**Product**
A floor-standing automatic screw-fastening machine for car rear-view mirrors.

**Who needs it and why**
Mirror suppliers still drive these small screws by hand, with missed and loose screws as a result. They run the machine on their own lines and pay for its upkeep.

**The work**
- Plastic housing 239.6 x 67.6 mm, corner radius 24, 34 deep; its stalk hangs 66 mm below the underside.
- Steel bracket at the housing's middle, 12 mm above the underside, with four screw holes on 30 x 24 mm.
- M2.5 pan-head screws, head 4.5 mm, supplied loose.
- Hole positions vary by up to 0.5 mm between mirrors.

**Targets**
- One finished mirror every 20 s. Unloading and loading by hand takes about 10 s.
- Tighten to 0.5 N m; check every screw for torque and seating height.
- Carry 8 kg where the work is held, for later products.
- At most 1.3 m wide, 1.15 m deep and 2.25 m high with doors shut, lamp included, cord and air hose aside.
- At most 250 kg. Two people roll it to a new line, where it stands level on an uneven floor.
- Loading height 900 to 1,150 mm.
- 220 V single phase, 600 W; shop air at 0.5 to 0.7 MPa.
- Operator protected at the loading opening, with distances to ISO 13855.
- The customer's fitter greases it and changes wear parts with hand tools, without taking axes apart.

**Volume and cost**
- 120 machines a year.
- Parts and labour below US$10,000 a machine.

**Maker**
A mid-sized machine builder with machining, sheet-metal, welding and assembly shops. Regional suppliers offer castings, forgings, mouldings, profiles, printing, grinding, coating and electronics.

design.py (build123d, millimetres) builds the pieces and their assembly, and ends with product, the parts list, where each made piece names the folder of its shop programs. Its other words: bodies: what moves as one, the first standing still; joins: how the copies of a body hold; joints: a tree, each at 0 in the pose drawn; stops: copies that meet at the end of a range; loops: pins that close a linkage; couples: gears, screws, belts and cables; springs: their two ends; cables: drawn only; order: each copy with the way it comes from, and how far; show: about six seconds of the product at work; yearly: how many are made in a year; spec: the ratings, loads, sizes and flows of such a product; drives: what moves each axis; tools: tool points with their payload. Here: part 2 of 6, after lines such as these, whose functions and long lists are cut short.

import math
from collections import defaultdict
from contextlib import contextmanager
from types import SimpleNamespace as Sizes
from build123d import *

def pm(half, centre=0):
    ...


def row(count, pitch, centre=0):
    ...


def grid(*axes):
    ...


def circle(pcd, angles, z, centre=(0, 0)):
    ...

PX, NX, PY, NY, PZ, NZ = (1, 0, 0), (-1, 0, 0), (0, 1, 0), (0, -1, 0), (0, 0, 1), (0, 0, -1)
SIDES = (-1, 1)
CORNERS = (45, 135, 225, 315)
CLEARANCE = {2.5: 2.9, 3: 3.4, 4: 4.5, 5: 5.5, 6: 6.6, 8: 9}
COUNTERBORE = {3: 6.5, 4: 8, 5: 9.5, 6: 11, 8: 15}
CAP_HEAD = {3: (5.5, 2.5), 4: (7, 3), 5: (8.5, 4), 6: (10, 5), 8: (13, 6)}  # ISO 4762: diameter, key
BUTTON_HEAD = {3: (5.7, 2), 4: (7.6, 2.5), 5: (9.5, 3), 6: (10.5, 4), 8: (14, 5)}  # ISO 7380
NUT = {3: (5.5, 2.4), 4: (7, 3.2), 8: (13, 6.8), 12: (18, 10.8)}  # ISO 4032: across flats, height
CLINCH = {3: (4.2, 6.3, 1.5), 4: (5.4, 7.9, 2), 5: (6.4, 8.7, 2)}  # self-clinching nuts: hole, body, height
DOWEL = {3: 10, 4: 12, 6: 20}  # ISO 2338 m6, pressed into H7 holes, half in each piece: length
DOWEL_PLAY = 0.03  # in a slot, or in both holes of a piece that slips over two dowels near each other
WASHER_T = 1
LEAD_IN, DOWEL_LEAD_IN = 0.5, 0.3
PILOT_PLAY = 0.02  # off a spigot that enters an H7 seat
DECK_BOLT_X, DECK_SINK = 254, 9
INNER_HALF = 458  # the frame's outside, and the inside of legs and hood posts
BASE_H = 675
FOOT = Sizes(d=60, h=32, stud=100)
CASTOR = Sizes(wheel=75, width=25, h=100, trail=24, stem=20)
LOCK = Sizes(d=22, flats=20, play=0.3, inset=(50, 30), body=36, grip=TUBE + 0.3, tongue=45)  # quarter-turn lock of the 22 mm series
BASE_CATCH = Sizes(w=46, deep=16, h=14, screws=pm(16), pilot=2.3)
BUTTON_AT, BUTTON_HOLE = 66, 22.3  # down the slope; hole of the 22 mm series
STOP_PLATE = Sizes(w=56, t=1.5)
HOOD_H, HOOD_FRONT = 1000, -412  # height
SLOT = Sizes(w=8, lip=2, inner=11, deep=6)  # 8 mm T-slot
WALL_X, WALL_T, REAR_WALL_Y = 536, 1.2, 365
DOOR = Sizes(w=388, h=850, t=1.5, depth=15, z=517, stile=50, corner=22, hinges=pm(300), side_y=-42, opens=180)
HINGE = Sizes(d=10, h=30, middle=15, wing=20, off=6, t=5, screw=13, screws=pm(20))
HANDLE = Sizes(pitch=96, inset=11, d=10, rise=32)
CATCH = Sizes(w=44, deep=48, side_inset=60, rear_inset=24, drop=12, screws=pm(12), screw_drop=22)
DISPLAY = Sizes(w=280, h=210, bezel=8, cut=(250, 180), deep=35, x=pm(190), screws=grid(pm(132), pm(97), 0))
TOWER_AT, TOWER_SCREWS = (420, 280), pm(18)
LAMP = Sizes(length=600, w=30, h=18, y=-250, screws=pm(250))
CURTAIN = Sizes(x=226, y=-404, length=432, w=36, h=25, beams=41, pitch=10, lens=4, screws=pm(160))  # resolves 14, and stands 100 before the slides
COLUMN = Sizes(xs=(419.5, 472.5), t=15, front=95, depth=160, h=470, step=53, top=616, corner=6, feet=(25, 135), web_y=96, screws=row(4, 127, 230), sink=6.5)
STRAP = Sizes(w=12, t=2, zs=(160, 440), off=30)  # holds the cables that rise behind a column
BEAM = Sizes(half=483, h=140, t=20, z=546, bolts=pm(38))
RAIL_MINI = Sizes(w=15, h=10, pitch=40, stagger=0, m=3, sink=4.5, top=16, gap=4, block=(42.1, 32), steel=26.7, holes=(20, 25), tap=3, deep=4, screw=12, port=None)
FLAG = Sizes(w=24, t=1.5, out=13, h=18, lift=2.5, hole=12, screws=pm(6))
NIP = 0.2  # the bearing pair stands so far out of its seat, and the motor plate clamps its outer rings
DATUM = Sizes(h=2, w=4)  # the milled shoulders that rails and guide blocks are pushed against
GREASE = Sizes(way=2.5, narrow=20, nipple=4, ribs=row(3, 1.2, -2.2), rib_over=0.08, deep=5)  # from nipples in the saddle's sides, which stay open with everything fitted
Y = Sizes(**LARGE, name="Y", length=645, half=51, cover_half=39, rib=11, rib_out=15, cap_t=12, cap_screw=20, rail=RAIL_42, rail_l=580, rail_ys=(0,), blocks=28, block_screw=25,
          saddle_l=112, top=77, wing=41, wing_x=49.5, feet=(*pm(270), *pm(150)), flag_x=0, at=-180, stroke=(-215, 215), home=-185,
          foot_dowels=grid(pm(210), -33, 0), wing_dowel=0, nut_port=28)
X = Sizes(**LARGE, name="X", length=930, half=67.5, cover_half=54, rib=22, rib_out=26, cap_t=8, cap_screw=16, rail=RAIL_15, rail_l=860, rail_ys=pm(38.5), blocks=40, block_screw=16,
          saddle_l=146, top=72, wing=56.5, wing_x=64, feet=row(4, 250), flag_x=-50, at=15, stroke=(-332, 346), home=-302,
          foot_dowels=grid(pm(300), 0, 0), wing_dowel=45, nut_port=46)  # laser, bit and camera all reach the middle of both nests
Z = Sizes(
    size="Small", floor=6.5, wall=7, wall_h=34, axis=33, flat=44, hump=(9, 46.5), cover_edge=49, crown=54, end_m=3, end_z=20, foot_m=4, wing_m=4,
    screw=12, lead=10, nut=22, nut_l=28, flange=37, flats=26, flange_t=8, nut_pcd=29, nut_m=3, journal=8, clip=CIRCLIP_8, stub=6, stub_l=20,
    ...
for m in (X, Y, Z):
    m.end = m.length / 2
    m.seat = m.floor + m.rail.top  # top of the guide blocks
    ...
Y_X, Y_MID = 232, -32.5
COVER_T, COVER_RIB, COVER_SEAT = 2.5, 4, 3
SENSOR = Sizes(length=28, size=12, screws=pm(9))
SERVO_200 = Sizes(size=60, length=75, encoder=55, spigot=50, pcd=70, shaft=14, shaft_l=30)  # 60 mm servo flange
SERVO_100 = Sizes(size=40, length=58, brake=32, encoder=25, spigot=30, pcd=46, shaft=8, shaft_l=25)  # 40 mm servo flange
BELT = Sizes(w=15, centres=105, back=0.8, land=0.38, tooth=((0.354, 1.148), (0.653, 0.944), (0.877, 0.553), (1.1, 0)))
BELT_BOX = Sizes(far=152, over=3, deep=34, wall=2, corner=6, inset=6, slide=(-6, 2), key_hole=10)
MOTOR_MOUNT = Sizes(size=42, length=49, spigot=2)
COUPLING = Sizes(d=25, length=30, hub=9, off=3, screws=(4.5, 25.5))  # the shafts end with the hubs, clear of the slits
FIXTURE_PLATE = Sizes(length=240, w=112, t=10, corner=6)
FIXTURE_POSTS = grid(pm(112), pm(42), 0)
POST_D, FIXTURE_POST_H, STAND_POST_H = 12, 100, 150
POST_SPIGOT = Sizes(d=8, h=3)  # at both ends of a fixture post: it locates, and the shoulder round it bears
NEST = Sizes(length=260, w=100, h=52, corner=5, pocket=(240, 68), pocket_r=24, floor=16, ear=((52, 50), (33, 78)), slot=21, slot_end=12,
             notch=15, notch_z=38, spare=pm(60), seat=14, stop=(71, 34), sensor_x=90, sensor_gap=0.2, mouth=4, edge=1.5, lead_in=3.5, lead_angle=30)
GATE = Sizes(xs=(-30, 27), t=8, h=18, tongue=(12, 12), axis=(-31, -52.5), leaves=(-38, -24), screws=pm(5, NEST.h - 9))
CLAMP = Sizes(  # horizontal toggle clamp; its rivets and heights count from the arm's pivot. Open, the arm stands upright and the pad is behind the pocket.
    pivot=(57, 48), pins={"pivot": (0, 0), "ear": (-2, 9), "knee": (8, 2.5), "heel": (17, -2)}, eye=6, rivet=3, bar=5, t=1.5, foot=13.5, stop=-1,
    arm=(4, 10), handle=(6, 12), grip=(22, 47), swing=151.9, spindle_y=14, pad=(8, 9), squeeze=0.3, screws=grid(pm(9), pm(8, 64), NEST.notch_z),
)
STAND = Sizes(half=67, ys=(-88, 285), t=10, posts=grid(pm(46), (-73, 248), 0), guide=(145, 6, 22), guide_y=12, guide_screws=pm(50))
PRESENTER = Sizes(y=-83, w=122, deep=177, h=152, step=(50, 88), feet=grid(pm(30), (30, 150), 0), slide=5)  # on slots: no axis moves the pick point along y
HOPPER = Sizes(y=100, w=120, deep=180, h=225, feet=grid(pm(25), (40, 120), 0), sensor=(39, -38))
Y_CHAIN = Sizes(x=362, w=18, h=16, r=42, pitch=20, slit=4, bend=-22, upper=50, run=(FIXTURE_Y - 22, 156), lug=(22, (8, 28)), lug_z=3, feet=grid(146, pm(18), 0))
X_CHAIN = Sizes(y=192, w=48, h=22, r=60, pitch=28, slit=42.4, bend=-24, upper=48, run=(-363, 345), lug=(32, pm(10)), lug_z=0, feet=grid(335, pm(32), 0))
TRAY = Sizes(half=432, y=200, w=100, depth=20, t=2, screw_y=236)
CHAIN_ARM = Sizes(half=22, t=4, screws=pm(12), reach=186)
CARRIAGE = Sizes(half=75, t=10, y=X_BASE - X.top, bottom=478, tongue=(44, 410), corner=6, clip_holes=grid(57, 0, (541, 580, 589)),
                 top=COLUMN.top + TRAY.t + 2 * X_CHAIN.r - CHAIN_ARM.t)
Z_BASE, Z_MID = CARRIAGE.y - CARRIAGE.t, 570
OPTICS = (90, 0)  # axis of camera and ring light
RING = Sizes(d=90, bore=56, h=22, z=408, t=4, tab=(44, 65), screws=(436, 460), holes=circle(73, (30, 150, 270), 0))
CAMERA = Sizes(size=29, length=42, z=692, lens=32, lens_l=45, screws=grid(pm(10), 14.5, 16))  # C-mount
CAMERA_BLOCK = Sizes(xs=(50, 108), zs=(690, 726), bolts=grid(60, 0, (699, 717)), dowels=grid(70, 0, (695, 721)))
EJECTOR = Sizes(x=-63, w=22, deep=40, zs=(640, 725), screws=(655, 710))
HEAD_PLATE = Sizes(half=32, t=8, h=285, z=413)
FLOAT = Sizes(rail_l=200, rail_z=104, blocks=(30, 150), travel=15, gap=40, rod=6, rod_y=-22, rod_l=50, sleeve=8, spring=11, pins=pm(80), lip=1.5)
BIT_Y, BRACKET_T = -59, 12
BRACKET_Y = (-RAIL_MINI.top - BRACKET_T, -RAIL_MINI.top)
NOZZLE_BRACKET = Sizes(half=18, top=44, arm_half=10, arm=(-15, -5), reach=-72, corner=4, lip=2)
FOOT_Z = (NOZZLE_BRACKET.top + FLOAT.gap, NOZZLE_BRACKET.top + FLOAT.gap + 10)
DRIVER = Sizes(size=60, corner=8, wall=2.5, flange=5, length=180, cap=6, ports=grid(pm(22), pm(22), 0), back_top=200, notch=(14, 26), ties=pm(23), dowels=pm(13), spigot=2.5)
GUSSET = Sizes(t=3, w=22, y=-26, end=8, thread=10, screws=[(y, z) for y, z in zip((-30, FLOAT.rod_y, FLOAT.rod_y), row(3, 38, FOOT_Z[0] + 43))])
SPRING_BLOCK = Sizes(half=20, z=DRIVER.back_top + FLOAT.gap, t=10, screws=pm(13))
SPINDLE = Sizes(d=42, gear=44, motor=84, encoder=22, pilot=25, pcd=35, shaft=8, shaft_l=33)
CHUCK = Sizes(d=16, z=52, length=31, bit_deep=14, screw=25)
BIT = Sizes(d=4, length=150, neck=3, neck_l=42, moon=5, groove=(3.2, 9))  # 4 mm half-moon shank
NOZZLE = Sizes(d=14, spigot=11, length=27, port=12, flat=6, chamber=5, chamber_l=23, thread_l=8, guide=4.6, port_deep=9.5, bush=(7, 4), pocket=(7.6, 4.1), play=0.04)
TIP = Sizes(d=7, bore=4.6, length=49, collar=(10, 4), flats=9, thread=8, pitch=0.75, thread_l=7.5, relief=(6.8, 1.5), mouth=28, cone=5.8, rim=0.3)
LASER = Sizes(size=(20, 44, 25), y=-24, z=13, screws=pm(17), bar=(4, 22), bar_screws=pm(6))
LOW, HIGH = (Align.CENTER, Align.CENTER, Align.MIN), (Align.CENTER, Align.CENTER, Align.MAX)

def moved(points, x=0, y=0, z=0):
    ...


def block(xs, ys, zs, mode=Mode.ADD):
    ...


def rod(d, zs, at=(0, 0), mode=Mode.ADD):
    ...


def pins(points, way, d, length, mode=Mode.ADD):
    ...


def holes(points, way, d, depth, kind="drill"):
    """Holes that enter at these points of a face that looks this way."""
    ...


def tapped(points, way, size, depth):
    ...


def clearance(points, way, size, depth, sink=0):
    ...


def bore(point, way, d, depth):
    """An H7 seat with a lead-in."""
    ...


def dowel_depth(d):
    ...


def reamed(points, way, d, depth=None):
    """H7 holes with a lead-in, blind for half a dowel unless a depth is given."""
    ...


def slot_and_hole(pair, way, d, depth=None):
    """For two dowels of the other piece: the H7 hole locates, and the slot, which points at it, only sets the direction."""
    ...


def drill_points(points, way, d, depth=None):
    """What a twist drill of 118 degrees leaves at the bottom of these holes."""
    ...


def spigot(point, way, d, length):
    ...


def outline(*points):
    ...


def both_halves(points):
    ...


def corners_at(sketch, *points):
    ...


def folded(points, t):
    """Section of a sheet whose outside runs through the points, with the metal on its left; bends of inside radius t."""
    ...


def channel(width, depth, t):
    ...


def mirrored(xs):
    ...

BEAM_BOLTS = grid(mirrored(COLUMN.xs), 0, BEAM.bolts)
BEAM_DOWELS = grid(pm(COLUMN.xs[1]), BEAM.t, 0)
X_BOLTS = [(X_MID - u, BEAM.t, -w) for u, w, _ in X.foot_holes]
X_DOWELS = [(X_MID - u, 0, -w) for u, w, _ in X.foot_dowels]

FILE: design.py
def make_beam():
    with BuildPart() as beam:
        block(pm(BEAM.half), (0, BEAM.t), pm(BEAM.h / 2))
        clearance(BEAM_BOLTS, NY, 8, BEAM.t, DECK_SINK)
        clearance(moved(X_BOLTS, y=-BEAM.t), NY, 5, BEAM.t)
        slot_and_hole(moved(BEAM_DOWELS, y=-BEAM.t), NY, 6, BEAM.t)
        slot_and_hole(X_DOWELS, NY, X.dowel)
    return beam.part


TRAY_SCREWS = grid(pm(COLUMN.xs[0]), TRAY.screw_y - TRAY.y, TRAY.t)
X_CHAIN_SCREWS = moved(X_CHAIN.feet, y=X_CHAIN.y - TRAY.y, z=TRAY.t)


def make_chain_tray():
    with BuildPart() as tray:
        extrude(Plane.YZ * channel(TRAY.w, TRAY.depth, TRAY.t), amount=TRAY.half, both=True)
        clearance(TRAY_SCREWS, PZ, 4, TRAY.t)
        holes(X_CHAIN_SCREWS, PZ, CLINCH[4][0], TRAY.t)
    return tray.part


# ---- Linear modules
def rail_holes(r, length):
    """Those that take a screw: of a wide rail's two rows, each in turn."""
    count = int((length - 12) // r.pitch) + 1
    return [(x, r.stagger * (-1) ** k, 0) for k, x in enumerate(row(count, r.pitch))]


def body_section(m, floor=0, under=0):
    """floor, under: the stock that the extrusion has there for milling."""
    with BuildSketch() as section:
        outline(*both_halves([(m.half, -under), (m.half, m.wall_h), (m.half - m.wall, m.wall_h), (m.half - m.wall, m.floor + floor)]))
        with Locations(*grid(pm(m.half), (m.wall_h / 4, m.wall_h / 2), 0)):
            Rectangle(2, 2, mode=Mode.SUBTRACT)  # grooves along the sides
    return section.sketch


def sensor_points(m, side):
    return grid([x + u for x in m.sensor_xs for u in SENSOR.screws], side * m.half, m.sensor_z)


def module_body(m):
    with BuildPart() as body:
        extrude(Plane.YZ * body_section(m), amount=m.end, both=True)
        for y in m.rail_ys:
            side = -1 if y > 0 else 1
            block(pm(m.rail_l / 2), (y + side * m.rail.w / 2, y + side * (m.rail.w / 2 + DATUM.w)), (m.floor, m.floor + DATUM.h))
        reamed(moved(m.foot_dowels + grid(m.block_xs, m.block_dowels, 0), z=m.floor), PZ, m.dowel, m.floor)
        tapped([p for y in m.rail_ys for p in moved(rail_holes(m.rail, m.rail_l), y=y, z=m.floor)], PZ, m.rail.m, m.floor)
        tapped(grid(m.block_xs, pm(m.bolt_y), m.floor), PZ, m.bolt[0], m.floor)
        tapped(m.foot_holes, NZ, m.foot_m, m.foot_deep)
        for side in SIDES:
            tapped(grid(side * m.end, pm(m.wall_y), m.end_z), (side, 0, 0), m.end_m, 14)
            tapped(sensor_points(m, side), (0, side, 0), 3, m.wall)
    return body.part


def cover_section(m):
    rise = m.crown - m.cover_edge
    r = (m.cover_half**2 + rise**2) / (2 * rise)
    with BuildSketch() as section:
        with Locations((0, m.crown)):
            Rectangle(2 * m.cover_half, rise + COVER_T, align=(Align.CENTER, Align.MAX))
        with Locations((0, m.crown - r - COVER_T)):
            Circle(r, mode=Mode.SUBTRACT)
        with Locations(*grid(pm((m.rib - COVER_RIB + m.rib_out) / 2), m.block_top, 0)):  # ribs that lie on the bearing blocks
            Rectangle(m.rib_out - m.rib + COVER_RIB, m.crown - m.block_top, align=(Align.CENTER, Align.MIN))
        with Locations((0, m.crown - r)):
            Circle(r, mode=Mode.INTERSECT)
    return section.sketch


def module_cover(m):
    with BuildPart() as cover:
        extrude(Plane.YZ * cover_section(m), amount=m.end, both=True)
        clearance(grid(m.block_xs, pm(m.rib), m.crown), PZ, 3, m.crown - m.block_top, m.crown - m.block_top - COVER_SEAT)
    return cover.part


def on_axis(m, points, x):
    """Points about the ball screw, as a module has them."""
    return [(x, a, m.axis + b) for a, b, _ in points]


def flag_points(m, side):
    return grid([m.flag_x + x for x in FLAG.screws], side * m.half, m.wall_h + FLAG.lift + FLAG.hole)


def grease_ways(m):
    """Where each enters the saddle's side, and the y at which it ends: over a guide block's port, or at the nut."""
    return [((x, math.copysign(m.half, y), m.grease_z), y) for x, y, _ in [*m.ports, (m.nut_port, -m.screw / 2, 0)]]


def saddle(m):
    belly, over, keel = m.half - m.wall - 2, m.wall_h + 2, m.axis - m.nut / 2 - 4
    two_rails, flank = len(m.rail_ys) > 1, m.rail.block[1] / 2
    under = [(m.nut / 2 + 6, keel), (m.nut / 2 + 6, m.seat)] if two_rails else []
    with BuildPart() as part:
        with BuildSketch(Plane.YZ):
            outline(*both_halves([*under, (belly, m.seat), (belly, over), (m.half, over), (m.half, m.top), (m.wing, m.top), (m.wing, m.flat), (m.hump[0], m.flat), m.hump]))
        extrude(amount=m.saddle_l / 2, both=True)
        if two_rails:  # the datum for the guide blocks
            block(pm(m.saddle_l / 2), (0, m.rail_ys[1] - flank), (keel, m.seat))
        else:
            block(pm(m.saddle_l / 2), (flank, belly), (m.seat - DATUM.h, m.seat))
        holes([(m.saddle_l / 2, 0, m.axis)], PX, m.screw + 4, m.saddle_l)
        bore((m.saddle_l / 2, 0, m.axis), PX, m.nut, m.nut_l + 1)
        tapped(on_axis(m, m.nut_holes, m.saddle_l / 2), PX, m.nut_m, m.nut_m + 6)
        clearance(moved(m.block_holes, z=m.flat), PZ, m.rail.tap, m.flat - m.seat, m.flat - m.head_z)
        tapped(m.wing_holes, PZ, m.wing_m, m.wing_deep)
        reamed(m.wing_dowels, PZ, m.dowel)
        for side in SIDES:
            tapped(flag_points(m, side), (0, side, 0), 3, m.half - m.wing)
        holes(m.ports, NZ, GREASE.way, m.grease_z - m.seat)
        for point, end in grease_ways(m):
            side, length = math.copysign(1, end), m.half - abs(end) + GREASE.way / 2
            wide, out = max(length - GREASE.narrow, GREASE.deep), (0, side, 0)
            reamed([point], out, GREASE.nipple, wide)
            drill_points([point], out, GREASE.nipple, wide)
            holes(moved([point], y=-side * wide), out, GREASE.way, length - wide)
            drill_points([point], out, GREASE.way, length)
    return part.part


def bearing_block(m):
    """Its seat opens toward +x. It holds the bearing pair at the motor and, turned round, the floating bearing."""
    with BuildPart() as part:
        with BuildSketch(Plane.YZ) as face:
            outline(*both_halves([(m.block_half, m.floor), (m.block_half, m.shoulder), (m.block_head, m.shoulder), (m.block_head, m.block_top)]))
        extrude(amount=m.block_l / 2, both=True)
        holes([(m.block_l / 2, 0, m.axis)], PX, m.screw + 4, m.block_l)
        bore((m.block_l / 2, 0, m.axis), PX, m.bearing, 2 * m.ring - m.pilot - NIP)
        tapped(moved(m.ties, m.block_l / 2), PX, m.tie_m, 12)
        clearance(grid(0, pm(m.bolt_y), m.shoulder), PZ, m.bolt[0], m.shoulder - m.floor)
        reamed(grid(0, m.block_dowels, m.floor), NZ, m.dowel + DOWEL_PLAY, dowel_depth(m.dowel))
        tapped(grid(0, mirrored(m.block_taps), m.block_top), PZ, 3, 7)
    return part.part


def end_cap(m):
    shoulder, crown = m.cover_edge - 5, m.crown + 1
    with BuildPart() as cap:
        with BuildSketch(Plane.YZ) as face:
            with BuildLine():
                Polyline((-m.wing, m.cover_edge), (-m.half, shoulder - 3), (-m.half, 0), (m.half, 0), (m.half, shoulder - 3), (m.wing, m.cover_edge))
                ThreePointArc((m.wing, m.cover_edge), (0, crown), (-m.wing, m.cover_edge))
            make_face()
            fillet(corners_at(face, (m.half, shoulder - 3), (-m.half, shoulder - 3)), 4)
        extrude(amount=-m.cap_t)
        clearance(grid(-m.cap_t, pm(m.wall_y), m.end_z), NX, m.end_m, m.cap_t)
    return cap.part


def belt_box_span(m):
    return (-m.half - BELT_BOX.over, BELT_BOX.far)


def belt_box_screws(m, x):
    near, far = belt_box_span(m)
    return grid(x, (near + BELT_BOX.inset, far - BELT_BOX.inset), m.plate_h / 2)


SERVO_200_HOLES = circle(SERVO_200.pcd, CORNERS, 0)
SERVO_100_HOLES = circle(SERVO_100.pcd, CORNERS[::2], 0)


def motor_plate(m):
    """Every feature goes right through, so that it serves a motor on either side. The slots let the belt over a pulley's flange, and tension it."""
    near, far = belt_box_span(m)
    x, slide = m.plate_t / 2, BELT_BOX.slide[1] - BELT_BOX.slide[0]
    with BuildPart() as plate:
        with BuildSketch(Plane.YZ):
            with Locations(((near + far) / 2, m.plate_h / 2)):
                RectangleRounded(far - near, m.plate_h, BELT_BOX.corner)
            with Locations((BELT.centres + sum(BELT_BOX.slide) / 2, m.axis)):
                SlotCenterToCenter(slide, SERVO_200.spigot + 0.2, mode=Mode.SUBTRACT)
                with Locations(*SERVO_200_HOLES):
                    SlotCenterToCenter(slide, CLEARANCE[5], mode=Mode.SUBTRACT)
        extrude(amount=x, both=True)
        holes([(x, 0, m.axis)], PX, m.bearing - 4, m.plate_t)
        clearance(grid(x, pm(m.wall_y), m.end_z) + moved(m.ties, x), PX, 4, m.plate_t)
        tapped(belt_box_screws(m, x), PX, 4, m.plate_t)
    return plate.part


def belt_cover(m):
    near, far = belt_box_span(m)
    b = BELT_BOX
    with BuildPart() as cover:
        with BuildSketch(Plane.YZ):
            with Locations(((near + far) / 2, m.plate_h / 2)):
                RectangleRounded(far - near, m.plate_h, b.corner)
        extrude(amount=b.deep)
        chamfer(cover.edges().group_by(Axis.X)[-1], 1.2)
        with BuildSketch(Plane.YZ):
            with Locations(((near + far) / 2, m.plate_h / 2)):
                Rectangle(far - near - 2 * b.wall, m.plate_h - 2 * b.wall)
            with Locations(*[p[1:] for p in belt_box_screws(m, 0)]):
                RectangleRounded(10, 10, 3, mode=Mode.SUBTRACT)
        extrude(amount=b.deep - b.wall, mode=Mode.SUBTRACT)
        clearance(belt_box_screws(m, b.deep), PX, 4, b.deep)
    return cover.part


def make_x_body():
    return module_body(X)


def make_y_body():
    return module_body(Y)


def make_z_body():
    return module_body(Z)


def make_x_cover():
    return module_cover(X)


def make_y_cover():
    return module_cover(Y)


def make_z_cover():
    return module_cover(Z)


def make_x_saddle():
    return saddle(X)


def make_y_saddle():
    return saddle(Y)


def make_z_saddle():
    return saddle(Z)


def make_large_bearing_block():
    return bearing_block(Y)


def make_small_bearing_block():
    return bearing_block(Z)


def make_x_end_cap():
    return end_cap(X)


def make_y_end_cap():
    return end_cap(Y)


def make_z_end_cap():
    return end_cap(Z)


def make_x_motor_plate():
    return motor_plate(X)


def make_y_motor_plate():
    return motor_plate(Y)


def make_x_belt_cover():
    return belt_cover(X)


def make_y_belt_cover():
    return belt_cover(Y)


def make_z_motor_plate():
    with BuildPart() as plate:
        block((0, Z.plate_t), pm(Z.half), (0, Z.plate_h))
        spigot((Z.plate_t, 0, Z.axis), PX, SERVO_100.spigot, MOTOR_MOUNT.spigot)
        holes([(Z.plate_t + MOTOR_MOUNT.spigot, 0, Z.axis)], PX, Z.bearing - 3, Z.plate_t + MOTOR_MOUNT.spigot)
        bore((0, 0, Z.axis), NX, Z.bearing, Z.pilot)
        clearance(grid(Z.plate_t, pm(Z.wall_y), Z.end_z), PX, 3, Z.plate_t)
        clearance(moved(Z.ties, Z.plate_t), PX, 3, Z.plate_t, 4)
        tapped(on_axis(Z, SERVO_100_HOLES, Z.plate_t), PX, 4, Z.plate_t)
    return plate.part


def make_z_motor_mount():
    s = MOTOR_MOUNT
    with BuildPart() as mount:
        with BuildSketch():
            RectangleRounded(s.size, s.size, 3)
        extrude(amount=s.length)
        bore((0, 0, s.length), PZ, SERVO_100.spigot, s.length)
        clearance(moved(SERVO_100_HOLES, z=s.length), PZ, 4, s.length)
        holes(grid(0, s.size / 2, [COUPLING.off + z for z in COUPLING.screws]), PY, 6, s.size / 2 - 10)  # for the coupling's key
    return mount.part


def make_sensor_flag():
    """Origin at the heel; the upright lies on the saddle's side, which looks along +y."""
    with BuildPart() as flag:
        extrude(Plane.YZ * folded([(0, FLAG.h), (0, 0), (FLAG.out, 0)], FLAG.t), amount=FLAG.w / 2, both=True)
        clearance(grid(FLAG.screws, 0, FLAG.hole), NY, 3, FLAG.t)
    return flag.part


# ---- Fixtures and the presenter's stand
FIXTURE_BOLTS = [(w, u, FIXTURE_PLATE.t) for u, w, _ in Y.wing_holes]
FIXTURE_DOWELS = [(-w, u, 0) for u, w, _ in Y.wing_dowels]
CHAIN_LUG_X = Y_CHAIN.x - Y_X - Y_CHAIN.lug[0]


def make_fixture_plate():
    f = FIXTURE_PLATE
    with BuildPart() as plate:
        with BuildSketch():
            RectangleRounded(f.length, f.w, f.corner)
        extrude(amount=f.t)
        clearance(FIXTURE_BOLTS, PZ, 5, f.t, 5.5)
        reamed(moved(FIXTURE_DOWELS, z=f.t), PZ, Y.dowel + DOWEL_PLAY, f.t)
        clearance(moved(FIXTURE_POSTS, z=f.t), PZ, 5, f.t)
        for point in moved(FIXTURE_POSTS, z=f.t):
            bore(point, PZ, POST_SPIGOT.d, POST_SPIGOT.h + 0.5)
        tapped(grid(pm(CHAIN_LUG_X), Y_CHAIN.lug[1], f.t), PZ, 4, f.t)
    return plate.part


def round_post(length, pilot=0):
    with BuildPart() as post:
        rod(POST_D, (0, length))
        if pilot:
            rod(POST_SPIGOT.d - PILOT_PLAY, (-pilot, length + pilot))
        rims = post.edges().filter_by(GeomType.CIRCLE).sort_by(Axis.Z)
        chamfer([rims[0], rims[-1]], LEAD_IN)
        tapped([(0, 0, length + pilot)], PZ, 5, 16 + pilot)
        tapped([(0, 0, -pilot)], NZ, 5, 16 + pilot)
    return post.part


def make_fixture_post():
    return round_post(FIXTURE_POST_H, POST_SPIGOT.h)


def make_stand_post():
    return round_post(STAND_POST_H)


def make_nest():
    n = NEST
    with BuildPart() as nest:
        with BuildSketch() as plan:
            outline(*both_halves([(n.length / 2, -n.w / 2), (n.length / 2, n.w / 2), *n.ear]))
            fillet(corners_at(plan, *[p[:2] for p in grid(pm(n.length / 2), pm(n.w / 2), 0)]), n.corner)
            fillet(corners_at(plan, *both_halves(n.ear)), 12)
            with Locations((0, n.slot_end)):
                RectangleRounded(2 * n.slot, n.w, 10, align=(Align.CENTER, Align.MAX), mode=Mode.SUBTRACT)  # for the mirror's stalk
            fillet(corners_at(plan, *both_halves([(n.slot, -n.w / 2)])), n.mouth)
        extrude(amount=n.h)
        chamfer(nest.edges().group_by(Axis.Z)[0], n.edge)
        with BuildSketch(Plane.XY.offset(n.floor)):
            RectangleRounded(*n.pocket, n.pocket_r)
        extrude(amount=n.h, mode=Mode.SUBTRACT)
        with BuildSketch(Plane.XY.offset(n.h - n.lead_in)):  # leads in a mirror that comes 2 aside or 1 degree askew
            RectangleRounded(*n.pocket, n.pocket_r)
        extrude(amount=n.lead_in, taper=-n.lead_angle, mode=Mode.SUBTRACT)
        block(pm(n.notch), (0, n.w), (n.notch_z, n.h), Mode.SUBTRACT)
        with BuildSketch(Plane.XY.offset(n.h - GATE.h - 1)):
            with Locations((sum(GATE.xs) / 2, -n.w / 2)):
                RectangleRounded(GATE.xs[1] - GATE.xs[0] + 3, 2 * GATE.t, 3.5)
        extrude(amount=n.h, mode=Mode.SUBTRACT)
        clearance(moved(FIXTURE_POSTS, z=n.h) + grid(n.spare, pm(FIXTURE_POSTS[-1][1]), n.h), PZ, 5, n.h, n.seat)
        for point in FIXTURE_POSTS:
            bore(point, NZ, POST_SPIGOT.d, POST_SPIGOT.h + 0.5)
        tapped(CLAMP.screws, PZ, 4, 12)
        tapped(grid(pm(n.sensor_x), 0, n.floor), PZ, 6, n.floor)
        tapped(grid(GATE.leaves[0], -n.w / 2, GATE.screws), NY, 3, 10)
        tapped([(n.stop[0], -n.w / 2, n.stop[1])], NY, 5, (n.w - n.pocket[1]) / 2)
        holes([(n.stop[0], -n.w / 2, n.stop[1])], NY, COUNTERBORE[6], 2, "counterbore")
    return nest.part


def make_gate():
    """Origin at the top of its front face."""
    with BuildPart() as gate:
        with BuildSketch() as plan:
            (left, right), (half, reach) = GATE.xs, GATE.tongue
            outline((left, 0), (right, 0), (right, GATE.t), (half, GATE.t), (half, reach), (-half, reach), (-half, GATE.t), (left, GATE.t))
            fillet(corners_at(plan, (left, GATE.t), (right, GATE.t), (half, GATE.t), (-half, GATE.t)), 3)
        extrude(amount=-GATE.h)
        tapped(grid(GATE.leaves[1], 0, [z - NEST.h for z in GATE.screws]), NY, 3, GATE.t)
    return gate.part


FEEDER_SCREWS = moved(PRESENTER.feet, y=PRESENTER.y) + moved(HOPPER.feet, y=HOPPER.y)
GUIDE_X = STAND.half - STAND.guide[1] / 2
GUIDE_SCREWS = grid(pm(GUIDE_X), [STAND.guide_y + y for y in STAND.guide_screws], 0)


def make_stand_plate():
    with BuildPart() as plate:
        block(pm(STAND.half), STAND.ys, (0, STAND.t))
        fillet(plate.edges().filter_by(Axis.Z), 5)
        clearance(moved(STAND.posts, z=STAND.t), PZ, 5, STAND.t, 5.5)
        clearance(moved(HOPPER.feet, y=HOPPER.y, z=STAND.t), PZ, 4, STAND.t)
        with BuildSketch():
            with Locations(*moved(PRESENTER.feet, y=PRESENTER.y)):
                SlotCenterToCenter(PRESENTER.slide, CLEARANCE[4], rotation=90)
        extrude(amount=STAND.t, mode=Mode.SUBTRACT)
        clearance(moved(GUIDE_SCREWS, z=STAND.t), PZ, 3, STAND.t)
    return plate.part


def make_presenter_guide():
    length, t, h = STAND.guide
    with BuildPart() as guide:
        block(pm(t / 2), pm(length / 2), (0, h))
        chamfer(guide.edges().filter_by(Axis.X).group_by(Axis.Z)[-1], 6)
        tapped(grid(0, STAND.guide_screws, 0), NZ, 3, 10)
    return guide.part


# ---- X carriage: y from the plate's front face, z above the deck
CARRIAGE_BOLTS = [(u, 0, BEAM.z + w) for u, w, _ in X.wing_holes]
Z_BOLTS = [(w, 0, Z_MID + u) for u, w, _ in Z.foot_holes]
CARRIAGE_DOWELS = [(-u, 0, BEAM.z - w) for u, w, _ in X.wing_dowels]
Z_DOWELS = [(-w, 0, Z_MID + u) for u, w, _ in Z.foot_dowels]
RING_SCREWS = grid(sum(RING.tab) / 2, 0, RING.screws)
EJECTOR_SCREWS = grid(EJECTOR.x, 0, EJECTOR.screws)
CAMERA_BLOCK_T = Z_BASE - OPTICS[1] - CAMERA.size / 2


def make_carriage_plate():
    c = CARRIAGE
    with BuildPart() as plate:
        with BuildSketch(Plane.XZ) as face:
            outline((-c.half, c.bottom), (c.tongue[0], c.bottom), c.tongue, (c.half, c.tongue[1]), (c.half, c.top), (-c.half, c.top))
            fillet(corners_at(face, (c.tongue[0], c.bottom)), c.corner)
        extrude(amount=-c.t)
        clearance(CARRIAGE_BOLTS, NY, 5, c.t, 5.5)
        clearance(Z_BOLTS, NY, 4, c.t)
        slot_and_hole(CARRIAGE_DOWELS, NY, X.dowel, c.t)
        slot_and_hole(Z_DOWELS, NY, Z.dowel)
        reamed(CAMERA_BLOCK.dowels, NY, Z.dowel, c.t)
        tapped(c.clip_holes, NY, 3, c.t)
        tapped(RING_SCREWS + EJECTOR_SCREWS, NY, 4, c.t)
        tapped(CAMERA_BLOCK.bolts, NY, 5, c.t)
        tapped(grid(CHAIN_ARM.screws, c.t / 2, c.top), PZ, 4, 12)
    return plate.part


def make_ring_holder():
    """Origin on the ring light's top, at its middle."""
    heel = Z_BASE - OPTICS[1]
    xs = [x - OPTICS[0] for x in RING.tab]
    with BuildPart() as holder:
        with BuildSketch():
            Circle(RING.d / 2)
        extrude(amount=RING.t)
        extrude(Plane.YZ.offset(xs[0]) * folded([(0, 0), (heel, 0), (heel, RING.screws[1] - RING.z + 14)], RING.t), amount=xs[1] - xs[0], dir=PX)
        rod(RING.bore, (0, RING.t), mode=Mode.SUBTRACT)
        clearance(moved(RING.holes, z=RING.t), PZ, 3, RING.t)
        with BuildSketch(Plane.XZ.offset(-heel)):
            with Locations(*grid(sum(xs) / 2, [z - RING.z for z in RING.screws], 0)):
                SlotCenterToCenter(8, CLEARANCE[4], rotation=90)  # the light's height is set here
        extrude(amount=RING.t, mode=Mode.SUBTRACT)
    return holder.part


def make_camera_block():
    with BuildPart() as part:
        block(CAMERA_BLOCK.xs, (-CAMERA_BLOCK_T, 0), CAMERA_BLOCK.zs)
        clearance(moved(CAMERA_BLOCK.bolts, y=-CAMERA_BLOCK_T), NY, 5, CAMERA_BLOCK_T)
        clearance([(OPTICS[0] + x, -CAMERA_BLOCK_T, CAMERA.z + z) for x, _, z in CAMERA.screws], NY, 3, CAMERA_BLOCK_T)
        reamed(CAMERA_BLOCK.dowels, PY, Z.dowel + DOWEL_PLAY, dowel_depth(Z.dowel))
    return part.part


CHAIN_ARM_SCREWS = grid(X_CHAIN.lug[1], X_CHAIN.y - X_CHAIN.lug[0] - Z_BASE, CHAIN_ARM.t)


def make_chain_arm():
    with BuildPart() as arm:
        with BuildSketch():
            RectangleRounded(2 * CHAIN_ARM.half, CHAIN_ARM.reach, 4, align=(Align.CENTER, Align.MIN))
        extrude(amount=CHAIN_ARM.t)
        clearance(grid(CHAIN_ARM.screws, CARRIAGE.t / 2, CHAIN_ARM.t), PZ, 4, CHAIN_ARM.t)
        tapped(CHAIN_ARM_SCREWS, PZ, 4, CHAIN_ARM.t)
    return arm.part


# ---- Head
HEAD_BOLTS = [(w, 0, Z_MID + Z.at + u - HEAD_PLATE.z) for u, w, _ in Z.wing_holes]
HEAD_DOWELS = [(-w, 0, Z_MID + Z.at + u - HEAD_PLATE.z) for u, w, _ in Z.wing_dowels]
FLOAT_RAIL_PINS = grid((RAIL_MINI.w + Z.dowel) / 2, 0, [FLOAT.rail_z + z for z in FLOAT.pins])  # the rail is pushed against these
FLOAT_RAIL_SCREWS = [(0, 0, FLOAT.rail_z + u) for u, _, _ in rail_holes(RAIL_MINI, FLOAT.rail_l)]
SPRING_BLOCK_SCREWS = grid(SPRING_BLOCK.screws, 0, SPRING_BLOCK.z + SPRING_BLOCK.t / 2)
LASER_BAR_SCREWS = grid(-HEAD_PLATE.half, HEAD_PLATE.t / 2, [LASER.z + z for z in LASER.bar_screws])
LASER_SCREWS = grid(-HEAD_PLATE.half - LASER.bar[0], [LASER.y + y for y in LASER.screws], LASER.z)
GUSSET_SCREWS = [(DRIVER.size / 2, y, z) for y, z in GUSSET.screws]
GUSSET_Z = GUSSET.screws[1][1]
FOOT_TIES = grid(DRIVER.ties, FLOAT.rod_y, FOOT_Z[0])
FOOT_DOWELS = grid(DRIVER.dowels, FLOAT.rod_y, FOOT_Z[1])
SPINDLE_HOLES = circle(SPINDLE.pcd, (0, 90, 180, 270), 0)


def float_block_screws(z):
    return grid(pm(RAIL_MINI.holes[1] / 2), BRACKET_Y[0], pm(RAIL_MINI.holes[0] / 2, z))


def float_block_datum(half, zs):
    block((-half, -RAIL_MINI.block[1] / 2), (BRACKET_Y[1], BRACKET_Y[1] + FLOAT.lip), zs)


def make_head_plate():
    p = HEAD_PLATE
    with BuildPart() as plate:
        block(pm(p.half), (0, p.t), (0, p.h))
        clearance(HEAD_BOLTS, NY, 4, p.t)
        reamed(HEAD_DOWELS, NY, Z.dowel + DOWEL_PLAY, p.t)
        reamed(FLOAT_RAIL_PINS, NY, Z.dowel, p.t)
        tapped(FLOAT_RAIL_SCREWS, NY, 3, p.t)
        clearance(moved(SPRING_BLOCK_SCREWS, y=p.t), PY, 4, p.t, 4.5)
        tapped(LASER_BAR_SCREWS, NX, 3, 10)
    return plate.part


def make_spring_block():
    s = SPRING_BLOCK
    with BuildPart() as part:
        block(pm(s.half), (BRACKET_Y[0], 0), (s.z, s.z + s.t))
        holes([(0, FLOAT.rod_y, s.z + s.t)], PZ, FLOAT.rod + 0.4, s.t)
        tapped(SPRING_BLOCK_SCREWS, PY, 4, 12)
    return part.part


def make_driver_back():
    d = DRIVER
    with BuildPart() as back:
        with BuildSketch(Plane.XZ.offset(-BRACKET_Y[1])):
            outline(*both_halves([(d.size / 2, FOOT_Z[1]), (d.size / 2, d.back_top)]))
            with Locations((0, FOOT_Z[1])):
                SlotOverall(2 * d.notch[1], d.notch[0], rotation=90, mode=Mode.SUBTRACT)  # the nozzle's rod rises in here
        extrude(amount=BRACKET_T, dir=NY)
        float_block_datum(d.size / 2, (FOOT_Z[1], d.back_top))
        clearance(float_block_screws(FLOAT.blocks[1]), NY, 3, BRACKET_T, 3.5)
        tapped([(0, FLOAT.rod_y, d.back_top)], PZ, 5, 13)
        tapped(moved(FOOT_TIES, z=FOOT_Z[1] - FOOT_Z[0]), NZ, 4, 13)
        reamed(FOOT_DOWELS, NZ, Z.dowel + DOWEL_PLAY, dowel_depth(Z.dowel))
        drill_points(FOOT_DOWELS, NZ, Z.dowel + DOWEL_PLAY, dowel_depth(Z.dowel))
        tapped(GUSSET_SCREWS[1:], PX, 5, GUSSET.thread)
    return back.part


def driver_outline():
    with BuildSketch() as square:
        Rectangle(DRIVER.size, DRIVER.size)
        chamfer(square.vertices(), DRIVER.corner)
    return square.sketch


def make_driver_foot():
    t, half = FOOT_Z[1] - FOOT_Z[0], DRIVER.size / 2
    with BuildPart() as foot:
        block(pm(half), (BIT_Y - half, BRACKET_Y[1]), FOOT_Z)
        chamfer(foot.edges().filter_by(Axis.Z).group_by(Axis.Y)[0], DRIVER.corner)
        spigot((0, BIT_Y, FOOT_Z[1]), PZ, SPINDLE.pilot, DRIVER.spigot)  # shares the flange's bore with the gearbox's pilot
        holes([(0, BIT_Y, FOOT_Z[1] + DRIVER.spigot)], PZ, CHUCK.d + 2, t + DRIVER.spigot)
        holes([(0, FLOAT.rod_y, FOOT_Z[1])], PZ, FLOAT.rod + 0.4, t)
        clearance(moved(DRIVER.ports, y=BIT_Y, z=FOOT_Z[1]), PZ, 3, t)
        holes(moved(SPINDLE_HOLES, y=BIT_Y, z=FOOT_Z[1]), PZ, COUNTERBORE[3], t)  # room for the heads of the gearbox's screws
        clearance(moved(FOOT_TIES, z=t), PZ, 4, t)
        reamed(FOOT_DOWELS, PZ, Z.dowel, t)
        tapped(GUSSET_SCREWS[:1], PX, 5, GUSSET.thread)
    return foot.part


def make_gusset():
    g = GUSSET
    with BuildPart() as gusset:
        with BuildSketch():
            RectangleRounded(g.w, g.screws[-1][1] - g.screws[0][1] + 2 * g.end, 3)
        extrude(amount=g.t)
        clearance([(y - g.y, z - GUSSET_Z, g.t) for y, z in g.screws], PZ, 5, g.t)
    return gusset.part


def make_driver_flange():
    with BuildPart() as flange:
        extrude(driver_outline(), amount=DRIVER.flange)
        bore((0, 0, DRIVER.flange), PZ, SPINDLE.pilot, DRIVER.flange)
        clearance(moved(DRIVER.ports + SPINDLE_HOLES, z=DRIVER.flange), PZ, 3, DRIVER.flange)
    return flange.part


def housing_section():
    square = driver_outline()
    with BuildSketch() as section:
        add(square)
        RegularPolygon(DRIVER.size / 2 - DRIVER.wall, 8, major_radius=False, rotation=22.5, mode=Mode.SUBTRACT)
    return section.sketch


def make_driver_housing():
    with BuildPart() as housing:
        extrude(housing_section(), amount=DRIVER.length)
        tapped(DRIVER.ports, NZ, 3, 12)
        tapped(moved(DRIVER.ports, z=DRIVER.length), PZ, 3, 12)
    return housing.part


def make_driver_cap():
    with BuildPart() as cap:
        extrude(driver_outline(), amount=DRIVER.cap)
        clearance(moved(DRIVER.ports, z=DRIVER.cap), PZ, 3, DRIVER.cap)
        holes([(0, 0, DRIVER.cap)], PZ, 12, DRIVER.cap)  # for the cable's bush
    return cap.part


ARM_T = NOZZLE_BRACKET.arm[1] - NOZZLE_BRACKET.arm[0]
NOZZLE_TOP = ARM_T - NOZZLE_BRACKET.lip - 0.1
NOZZLE_LOCK = (0, NOZZLE_BRACKET.reach, sum(NOZZLE_BRACKET.arm) / 2)


def make_nozzle_bracket():
    b = NOZZLE_BRACKET
    with BuildPart() as bracket:
        with BuildSketch(Plane.YZ) as side:
            outline((b.reach, b.arm[0]), (BRACKET_Y[1], b.arm[0]), (BRACKET_Y[1], b.top), (BRACKET_Y[0], b.top), (BRACKET_Y[0], b.arm[1]), (b.reach, b.arm[1]))
            fillet(corners_at(side, (BRACKET_Y[0], b.arm[1])), b.corner)
        extrude(amount=b.half, both=True)
        for side in SIDES:
            block((side * b.arm_half, side * b.half), (b.reach, BRACKET_Y[0] - b.corner - 2), b.arm, Mode.SUBTRACT)
        float_block_datum(b.half, (b.arm[0], b.top))
        clearance(float_block_screws(FLOAT.blocks[0]), NY, 3, BRACKET_T, 3.5)
        tapped([(0, FLOAT.rod_y, b.top)], PZ, 5, 13)
        holes([(0, BIT_Y, b.arm[0])], NZ, NOZZLE.chamber, ARM_T)
        bore((0, BIT_Y, b.arm[0]), NZ, NOZZLE.spigot, ARM_T - b.lip)  # the lip above it keeps the bush in
        tapped([NOZZLE_LOCK], NY, 4, BIT_Y - b.reach - 3)
    return bracket.part

def make_nozzle_body():
    """Origin at the shoulder that bears under the bracket."""
    n = NOZZLE
    with BuildPart() as body:
        rod(n.d, (-n.length, 0))
        rod(n.spigot - n.play, (0, NOZZLE_TOP))
        rims = body.edges().filter_by(GeomType.CIRCLE).sort_by(Axis.Z)
        chamfer([rims[0], rims[-1]], LEAD_IN)
        block((-n.d, -n.flat), pm(n.d), pm(6, -n.port), Mode.SUBTRACT)
        holes([(0, 0, NOZZLE_TOP)], PZ, n.guide, NOZZLE_TOP + n.length)
        holes([(0, 0, NOZZLE_TOP)], PZ, *n.pocket, "bore")
        holes([(0, 0, -n.length)], NZ, n.chamber, n.chamber_l)
        tapped([(0, 0, -n.length)], NZ, TIP.thread, n.thread_l + 2)
        tapped([(-n.flat, 0, -n.port)], NX, 5, n.port_deep)
    return body.part


def make_nozzle_bush():
    """A gap seal. It floats sideways in its pocket, so that it never bends the bit, and the vacuum draws it onto the pocket's floor."""
    with BuildPart() as bush:
        rod(NOZZLE.bush[0], (0, NOZZLE.bush[1]))
        chamfer(bush.edges().filter_by(GeomType.CIRCLE).sort_by(Axis.Z)[0], 0.3)
        holes([(0, 0, NOZZLE.bush[1])], PZ, BIT.d + 0.05, NOZZLE.bush[1], "bore")
    return bush.part


def make_nozzle_tip():
    """Origin at the collar's seat. The bore takes the 4.5 head of a JIS M2.5 pan screw; other screws have their own tip and bit."""
    t = TIP
    with BuildPart() as tip:
        rod(t.thread, (t.relief[1], t.thread_l))
        rod(t.relief[0], (0, t.relief[1]))
        rod(t.collar[0], (-t.collar[1], 0))
        rod(t.d, (-t.length, -t.collar[1]))
        rims = tip.edges().filter_by(GeomType.CIRCLE).sort_by(Axis.Z)
        chamfer(rims[-1], LEAD_IN)
        chamfer(tip.edges().sort_by(Axis.Z)[0], t.rim)
        with Locations((0, 0, -t.length)):
            Cone(t.cone / 2, 0, t.cone / 2, align=LOW, mode=Mode.SUBTRACT)  # gathers a screw's head that stands up to 0.6 aside
        for side in SIDES:  # for a spanner: the turning screw would undo a tip that is only finger-tight
            block((side * t.flats / 2, side * t.flats), pm(t.flats), (-t.collar[1], 0), Mode.SUBTRACT)
        holes([(0, 0, t.thread_l)], PZ, t.bore, t.length + t.thread_l)
        holes([(0, 0, t.thread_l)], PZ, NOZZLE.chamber, t.mouth)
    return tip.part


def make_laser_bar():
    t, h = LASER.bar
    with BuildPart() as bar:
        block((-HEAD_PLATE.half - t, -HEAD_PLATE.half), (LASER.y - LASER.size[1] / 2, HEAD_PLATE.t + 1), pm(h / 2, LASER.z))
        clearance(moved(LASER_BAR_SCREWS, -t), NX, 3, t)
        tapped(LASER_SCREWS, NX, 3, t)
    return bar.part


def float_spring(wire):
    with BuildPart() as spring:
        rod(FLOAT.spring, (0, FLOAT.gap))
        rod(FLOAT.spring - 2 * wire, (0, FLOAT.gap), mode=Mode.SUBTRACT)
    return spring.part


DRIVER_SPRING = Sizes(wire=1.1, coils=13, free=46)  # 1.2 N/mm: 7 to 25 N; with the floats' 21 N of weight, 28 to 46 N on bit and nozzle
NOZZLE_SPRING = Sizes(wire=0.7, coils=11, free=54)  # 0.2 N/mm: 3 to 6 N; with the nozzle's weight, 5 to 8 N on the work


def make_driver_spring():
    return float_spring(DRIVER_SPRING.wire)


def make_nozzle_spring():
    return float_spring(NOZZLE_SPRING.wire)


# ---- Standard parts
def ring(outer, inner, zs):
    rod(outer, zs)
    rod(inner, zs, mode=Mode.SUBTRACT)


def hexagon(across, zs, mode=Mode.ADD):
    with BuildSketch(Plane.XY.offset(zs[0])) as shape:
        RegularPolygon(across / 2, 6, major_radius=False)
    extrude(shape.sketch, amount=zs[1] - zs[0], mode=mode)


def slab(w, h, zs, corner, at=(0, 0), mode=Mode.ADD):
    with BuildSketch(Plane.XY.offset(zs[0])) as shape:
        with Locations(at):
            RectangleRounded(w, h, corner)
    extrude(shape.sketch, amount=zs[1] - zs[0], mode=mode)


def make_cap_screw(size, length):
    head, key = CAP_HEAD[size]
    with BuildPart() as screw:
        rod(head, (0, size))
        chamfer(screw.edges().sort_by(Axis.Z)[-1], size / 10)
        rod(size, (-length, 0))
        hexagon(key, (size / 2, size), Mode.SUBTRACT)
    return screw.part


def make_button_screw(size, length):
    head, key = BUTTON_HEAD[size]
    with BuildPart() as screw:
        rod(head, (0, 0.55 * size))
        fillet(screw.edges().sort_by(Axis.Z)[-1], 0.45 * size)
        rod(size, (-length, 0))
        hexagon(key, (0.2 * size, size), Mode.SUBTRACT)
    return screw.part


def make_set_screw(size, length):
    with BuildPart() as screw:
        rod(size, (-length, 0))
        chamfer(screw.edges().sort_by(Axis.Z)[0], 0.12 * size)
        hexagon(size / 2, (-0.4 * size, 0), Mode.SUBTRACT)
    return screw.part


def make_dowel(d):
    with BuildPart() as dowel:
        rod(d, (0, DOWEL[d]))
        chamfer(dowel.edges().filter_by(GeomType.CIRCLE), d / 10)
    return dowel.part


def make_grease_nipple():
    with BuildPart() as nipple:
        rod(GREASE.nipple, (-GREASE.deep, 0))
        chamfer(nipple.edges().sort_by(Axis.Z)[0], 0.3)
        for z in GREASE.ribs:  # they bite into the saddle as it is driven in
            rod(GREASE.nipple + GREASE.rib_over, pm(0.3, z))
        Cone(0.6, 1.6, 1, align=HIGH, mode=Mode.SUBTRACT)
        rod(1.2, (-GREASE.deep, 0), mode=Mode.SUBTRACT)
    return nipple.part


def make_nut(size):
    with BuildPart() as nut:
        hexagon(NUT[size][0], (0, NUT[size][1]))
        rod(size, (0, NUT[size][1]), mode=Mode.SUBTRACT)
    return nut.part


def make_nylon_insert_nut():
    """ISO 7040 M5, with a nylon insert."""
    with BuildPart() as nut:
        hexagon(8, (0, 4.7))
        rod(7.5, (4.7, 6.2))
        rod(5, (0, 6.2), mode=Mode.SUBTRACT)
    return nut.part


def make_washer():
    with BuildPart() as washer:
        ring(10, 5.3, (0, WASHER_T))
    return washer.part


def make_tapping_screw():
    with BuildPart() as screw:
        rod(5.5, (0, 2.4))
        fillet(screw.edges().sort_by(Axis.Z)[-1], 1.2)
        rod(2.9, (-13, 0))
    return screw.part


def make_clinch_nut(size):
    hole, body, height = CLINCH[size]
    with BuildPart() as nut:
        ring(body, size, (0, height))
        ring(hole, size, (-0.9, 0))
    return nut.part


RIVET_NUT_D = 4  # thread
RIVET_NUT_BODY = 5.9  # body diameter
RIVET_NUT_HEAD = 6.9  # head diameter
RIVET_NUT_HT = 0.5  # head thickness
RIVET_NUT_L = 10.5  # whole length before setting
RIVET_NUT_TL = 4.5  # threaded length, at the far end
RIVET_NUT_NECK = 4.7  # bore of the thin-walled neck


def make_rivet_nut_nut():
    with BuildPart() as nut:
        Cylinder(RIVET_NUT_HEAD / 2, RIVET_NUT_HT, align=(Align.CENTER, Align.CENTER, Align.MIN))
        Cylinder(RIVET_NUT_BODY / 2, RIVET_NUT_L - RIVET_NUT_HT, align=(Align.CENTER, Align.CENTER, Align.MAX))
        chamfer(nut.faces().sort_by(Axis.Z)[0].edges(), 0.4)
        with Locations((0, 0, (RIVET_NUT_HT - RIVET_NUT_L) / 2 - 0.3)):
            with PolarLocations(RIVET_NUT_BODY / 2, 24):  # straight knurl
                Box(0.3, 0.06 * RIVET_NUT_BODY, RIVET_NUT_L - RIVET_NUT_HT - 0.6, mode=Mode.SUBTRACT)
        Cylinder(RIVET_NUT_D / 2, 3 * RIVET_NUT_L, mode=Mode.SUBTRACT)
        with Locations((0, 0, RIVET_NUT_HT - RIVET_NUT_L + RIVET_NUT_TL)):  # the neck that folds
            Cylinder(RIVET_NUT_NECK / 2, RIVET_NUT_L, align=(Align.CENTER, Align.CENTER, Align.MIN), mode=Mode.SUBTRACT)
    return nut.part


def make_earth_stud():
    with BuildPart() as stud:
        rod(4, (0, 10))
        chamfer(stud.edges().sort_by(Axis.Z)[-1], 0.45)
    return stud.part


RING_TERMINAL_BARE_HOLE = 4.3  # hole in the palm
RING_TERMINAL_BARE_B = 8  # palm width
RING_TERMINAL_BARE_T = 1.6  # palm thickness
RING_TERMINAL_BARE_L = 18  # length overall
RING_TERMINAL_BARE_TUBE = 4.2  # tube diameter
RING_TERMINAL_BARE_INNER = 2.6  # tube bore
RING_TERMINAL_BARE_BARREL = 7  # tube length for the crimp


def make_ring_terminal_bare_lug():
    end = RING_TERMINAL_BARE_L - RING_TERMINAL_BARE_B / 2
    with BuildPart() as lug:
        with BuildSketch():
            Circle(RING_TERMINAL_BARE_B / 2)
            with Locations((RING_TERMINAL_BARE_B / 4, 0)):
                Rectangle(RING_TERMINAL_BARE_B / 2 + 0.2, RING_TERMINAL_BARE_B)
            Circle(RING_TERMINAL_BARE_HOLE / 2, mode=Mode.SUBTRACT)
        extrude(amount=RING_TERMINAL_BARE_T)
        with BuildSketch(Plane.YZ.offset(RING_TERMINAL_BARE_B / 2)):  # the flat palm opens into the tube
            with Locations((0, RING_TERMINAL_BARE_T / 2)):
                RectangleRounded(RING_TERMINAL_BARE_B, RING_TERMINAL_BARE_T, 0.2 * RING_TERMINAL_BARE_T)
        with BuildSketch(Plane.YZ.offset(end - RING_TERMINAL_BARE_BARREL)):
            with Locations((0, RING_TERMINAL_BARE_TUBE / 2)):
                RectangleRounded(RING_TERMINAL_BARE_TUBE, RING_TERMINAL_BARE_TUBE, RING_TERMINAL_BARE_TUBE / 2 - 0.02)  # as good as round
        loft()
        with BuildSketch(Plane.YZ.offset(end - RING_TERMINAL_BARE_BARREL)):
            with Locations((0, RING_TERMINAL_BARE_TUBE / 2)):
                Circle(RING_TERMINAL_BARE_TUBE / 2)
        extrude(amount=RING_TERMINAL_BARE_BARREL)
        with BuildSketch(Plane.YZ.offset(end)):
            with Locations((0, RING_TERMINAL_BARE_TUBE / 2)):
                Circle(RING_TERMINAL_BARE_INNER / 2)
        extrude(amount=-RING_TERMINAL_BARE_BARREL, mode=Mode.SUBTRACT)
        with Locations((end - RING_TERMINAL_BARE_BARREL + 1.3, 0, RING_TERMINAL_BARE_TUBE)):
            Cylinder(0.8, RING_TERMINAL_BARE_TUBE, mode=Mode.SUBTRACT)  # to see that the wire is home
    return lug.part


def make_strap_standoff():
    with BuildPart() as standoff:
        hexagon(7, (0, STRAP.off))
        rod(4, (-8, 0))
        tapped([(0, 0, STRAP.off)], PZ, 4, 10)
    return standoff.part


def make_lock_body():
    """Origin on the door's outer face, z toward the inside."""
    with BuildPart() as body:
        rod(LOCK.d, (0, LOCK.body))
        block(pm(LOCK.flats / 2), pm(LOCK.d), (0, LOCK.body), Mode.INTERSECT)
        rod(28, (-4, 0))
        chamfer(body.edges().sort_by(Axis.Z)[0], 2)
        rod(14.1, (-4, LOCK.body), mode=Mode.SUBTRACT)
    return body.part


def make_lock_ring():
    with BuildPart() as nut:
        hexagon(27, (0, 5))
        rod(LOCK.d, (0, 5), mode=Mode.SUBTRACT)
    return nut.part


def make_lock_tongue():
    """With the insert that the key turns. Locked, it points to -y."""
    with BuildPart() as tongue:
        rod(14, (6, LOCK.grip))
        slab(7, 7, (-2, 6), 1)
        rod(18, (LOCK.body + 0.1, LOCK.grip))
        slab(18, LOCK.tongue + 9, (LOCK.grip, LOCK.grip + 4), 6, (0, (9 - LOCK.tongue) / 2))
    return tongue.part


def make_levelling_foot():
    with BuildPart() as foot:
        rod(FOOT.d, (0, 9))
        with Locations((0, 0, 9)):
            Cone(FOOT.d / 2, 12, 11, align=LOW)
        rod(12, (0, FOOT.h + FOOT.stud))
        hexagon(17, (FOOT.h - 7, FOOT.h))
    return foot.part


def make_castor():
    c = CASTOR
    axle = c.wheel / 2 - c.h
    with BuildPart() as castor:
        rod(12, (0, c.stem))
        rod(52, (-14, 0))
        with BuildSketch(Plane.XZ):
            outline((-20, -14), (24, -14), (c.trail + 10, axle - 8), (c.trail - 10, axle - 8))
        extrude(amount=c.width / 2 + 4, both=True)
        block(pm(c.wheel), pm(c.width / 2 + 1.5), (-c.h, -17), Mode.SUBTRACT)
        pins([(c.trail, -c.width / 2, axle)], PY, c.wheel, c.width)
        pins([(c.trail, -c.width / 2 - 7, axle)], PY, 10, c.width + 14)
    return castor.part


def slot_strip(length):
    with BuildPart() as strip:
        with BuildSketch():
            half = SLOT.w / 2
            outline(*both_halves([(half, 0), (half, SLOT.lip), (half + 0.4, SLOT.lip), (half - 0.4, SLOT.deep - 1), (half - 1, SLOT.deep - 1), (half - 1, 1)]))
        extrude(amount=length / 2, both=True)
    return strip.part


def make_post_strip():
    return slot_strip(HOOD_H)


def make_leg_strip():
    return slot_strip(BASE_H)


def make_header_strip():
    return slot_strip(2 * INNER_HALF)


def hinge_taps(side):
    return grid(side * HINGE.screw, HINGE.screws, 0)


def hinge_half(side):
    """Butt hinge about y, screwed from behind; side -1 carries the pin between two knuckles, side 1 the door."""
    h = HINGE
    with BuildPart() as half:
        block((side * 6, side * h.wing), pm(h.h), (-h.t, 0))
        for ys in [pm(h.middle - 0.1)] if side > 0 else [(-h.h, -h.middle), (h.middle, h.h)]:
            pins([(0, ys[0], -h.off)], PY, h.d, ys[1] - ys[0])
            block((side * 2, side * 6), ys, (-h.t, 0))
        pins([(0, -h.h, -h.off)], PY, 6 + 0.1 * (side > 0), 2 * h.h, Mode.SUBTRACT if side > 0 else Mode.ADD)
        tapped(hinge_taps(side), PZ, 4, h.t)
    return half.part


def make_hinge_pin():
    return hinge_half(-1)


def make_hinge_sleeve():
    return hinge_half(1)


HANDLE_FEET = grid(0, pm(HANDLE.pitch / 2), 0)


def make_handle():
    with BuildPart() as handle:
        with BuildLine(Plane.YZ) as path:
            FilletPolyline((-HANDLE.pitch / 2, 0), (-HANDLE.pitch / 2, -HANDLE.rise), (HANDLE.pitch / 2, -HANDLE.rise), (HANDLE.pitch / 2, 0), radius=14)
        with BuildSketch():
            with Locations(HANDLE_FEET[0]):
                Circle(HANDLE.d / 2)
        sweep(path=path.wire())
        tapped(HANDLE_FEET, PZ, 4, 10)
    return handle.part


CATCH_HOLES = grid(CATCH.screws, -CATCH.screw_drop, WALL_T)


def make_door_catch():
    """Origin on the wall's outer face, at the door's lower edge."""
    c = CATCH
    with BuildPart() as catch:
        block(pm(c.w / 2), (-c.screw_drop - 7, -c.drop), (WALL_T, WALL_T + 8))
        block(pm(c.w / 2), (-c.drop - 3, -c.drop), (WALL_T, c.deep))
        block(pm(10), (-c.drop, 14), (DOOR.depth + 2, DOOR.depth + 8))
        block(pm(10), (5, 14), (DOOR.t, DOOR.depth + 2))
        holes(grid(c.screws, -c.drop, c.deep - 14), PY, 5, 3)
        tapped(CATCH_HOLES, NZ, 4, 8)
    return catch.part


def make_base_catch():
    with BuildPart() as catch:
        block(pm(BASE_CATCH.w / 2), (0, BASE_CATCH.deep), (0, BASE_CATCH.h))
        clearance(grid(BASE_CATCH.screws, BASE_CATCH.deep / 2, BASE_CATCH.h), PZ, 3, BASE_CATCH.h, 7)
    return catch.part


def make_display():
    d = DISPLAY
    with BuildPart() as display:
        slab(d.w, d.h, (-d.bezel, 0), 5)
        slab(*d.cut, (0, d.deep), 2)
        slab(d.w - 56, d.h - 60, (-d.bezel, 1 - d.bezel), 1, mode=Mode.SUBTRACT)
        block(pm(20), (-60, -40), (d.deep, d.deep + 8))  # socket
        tapped(d.screws, PZ, 3, d.bezel - 1.5)
    return display.part


TOWER_FEET = grid(TOWER_SCREWS, 0, 0)
LAMP_FEET = grid(LAMP.screws, 0, 0)


def make_tower_lamp():
    with BuildPart() as tower:
        rod(52, (0, 10))
        rod(20, (10, 60))
        for k in range(4):
            rod(50, (60 + 36 * k, 95 + 36 * k))
        rod(46, (60, 200))
        rod(16, (0, 4), mode=Mode.SUBTRACT)
        tapped(TOWER_FEET, NZ, 4, 10)
    return tower.part


def make_work_lamp():
    with BuildPart() as lamp:
        block(pm(LAMP.length / 2), pm(LAMP.w / 2), (-LAMP.h, 0))
        fillet(lamp.edges().filter_by(Axis.X).group_by(Axis.Z)[0], 10)
        tapped(LAMP_FEET, PZ, 4, 8)
    return lamp.part


# ---- Buttons of the 22 mm series: the panel's face is z = 0
def make_button_barrel():
    with BuildPart() as barrel:
        rod(29.5, (0, 11))
        chamfer(barrel.edges().sort_by(Axis.Z)[-1], 2.2)
        rod(22, (-18, 0))
        rod(22.5, (5, 11), mode=Mode.SUBTRACT)
    return barrel.part


def make_button_cap():
    with BuildPart() as cap:
        rod(22.5, (5, 12))
        fillet(cap.edges().sort_by(Axis.Z)[-1], 0.8)
    return cap.part


def make_stop_head():
    with BuildPart() as head:
        rod(40, (20, 34))
        fillet(head.edges().sort_by(Axis.Z)[-1], 8)
        rod(22.5, (5, 20))
    return head.part


def make_button_nut():
    with BuildPart() as nut:
        ring(28, 22, (-5, 0))
        holes(circle(28, range(0, 360, 45), 0), PZ, 2, 5)
    return nut.part


def make_button_contacts():
    with BuildPart() as contacts:
        slab(30, 40, (-24, -14), 2)
        rod(22, (-18, -14), mode=Mode.SUBTRACT)
        for x in pm(5):
            block(pm(4.8, x), pm(19), (-47, -24))
    return contacts.part


def make_stop_plate():
    with BuildPart() as plate:
        slab(STOP_PLATE.w, STOP_PLATE.w, (0, STOP_PLATE.t), 4)
        rod(BUTTON_HOLE, (0, STOP_PLATE.t), mode=Mode.SUBTRACT)
    return plate.part


# ---- Light curtains, ducts, bushes
CURTAIN_FEET = grid(CURTAIN.screws, 0, 0)
CURTAIN_LENSES = grid(row(CURTAIN.beams, CURTAIN.pitch), 0, CURTAIN.h - 3)
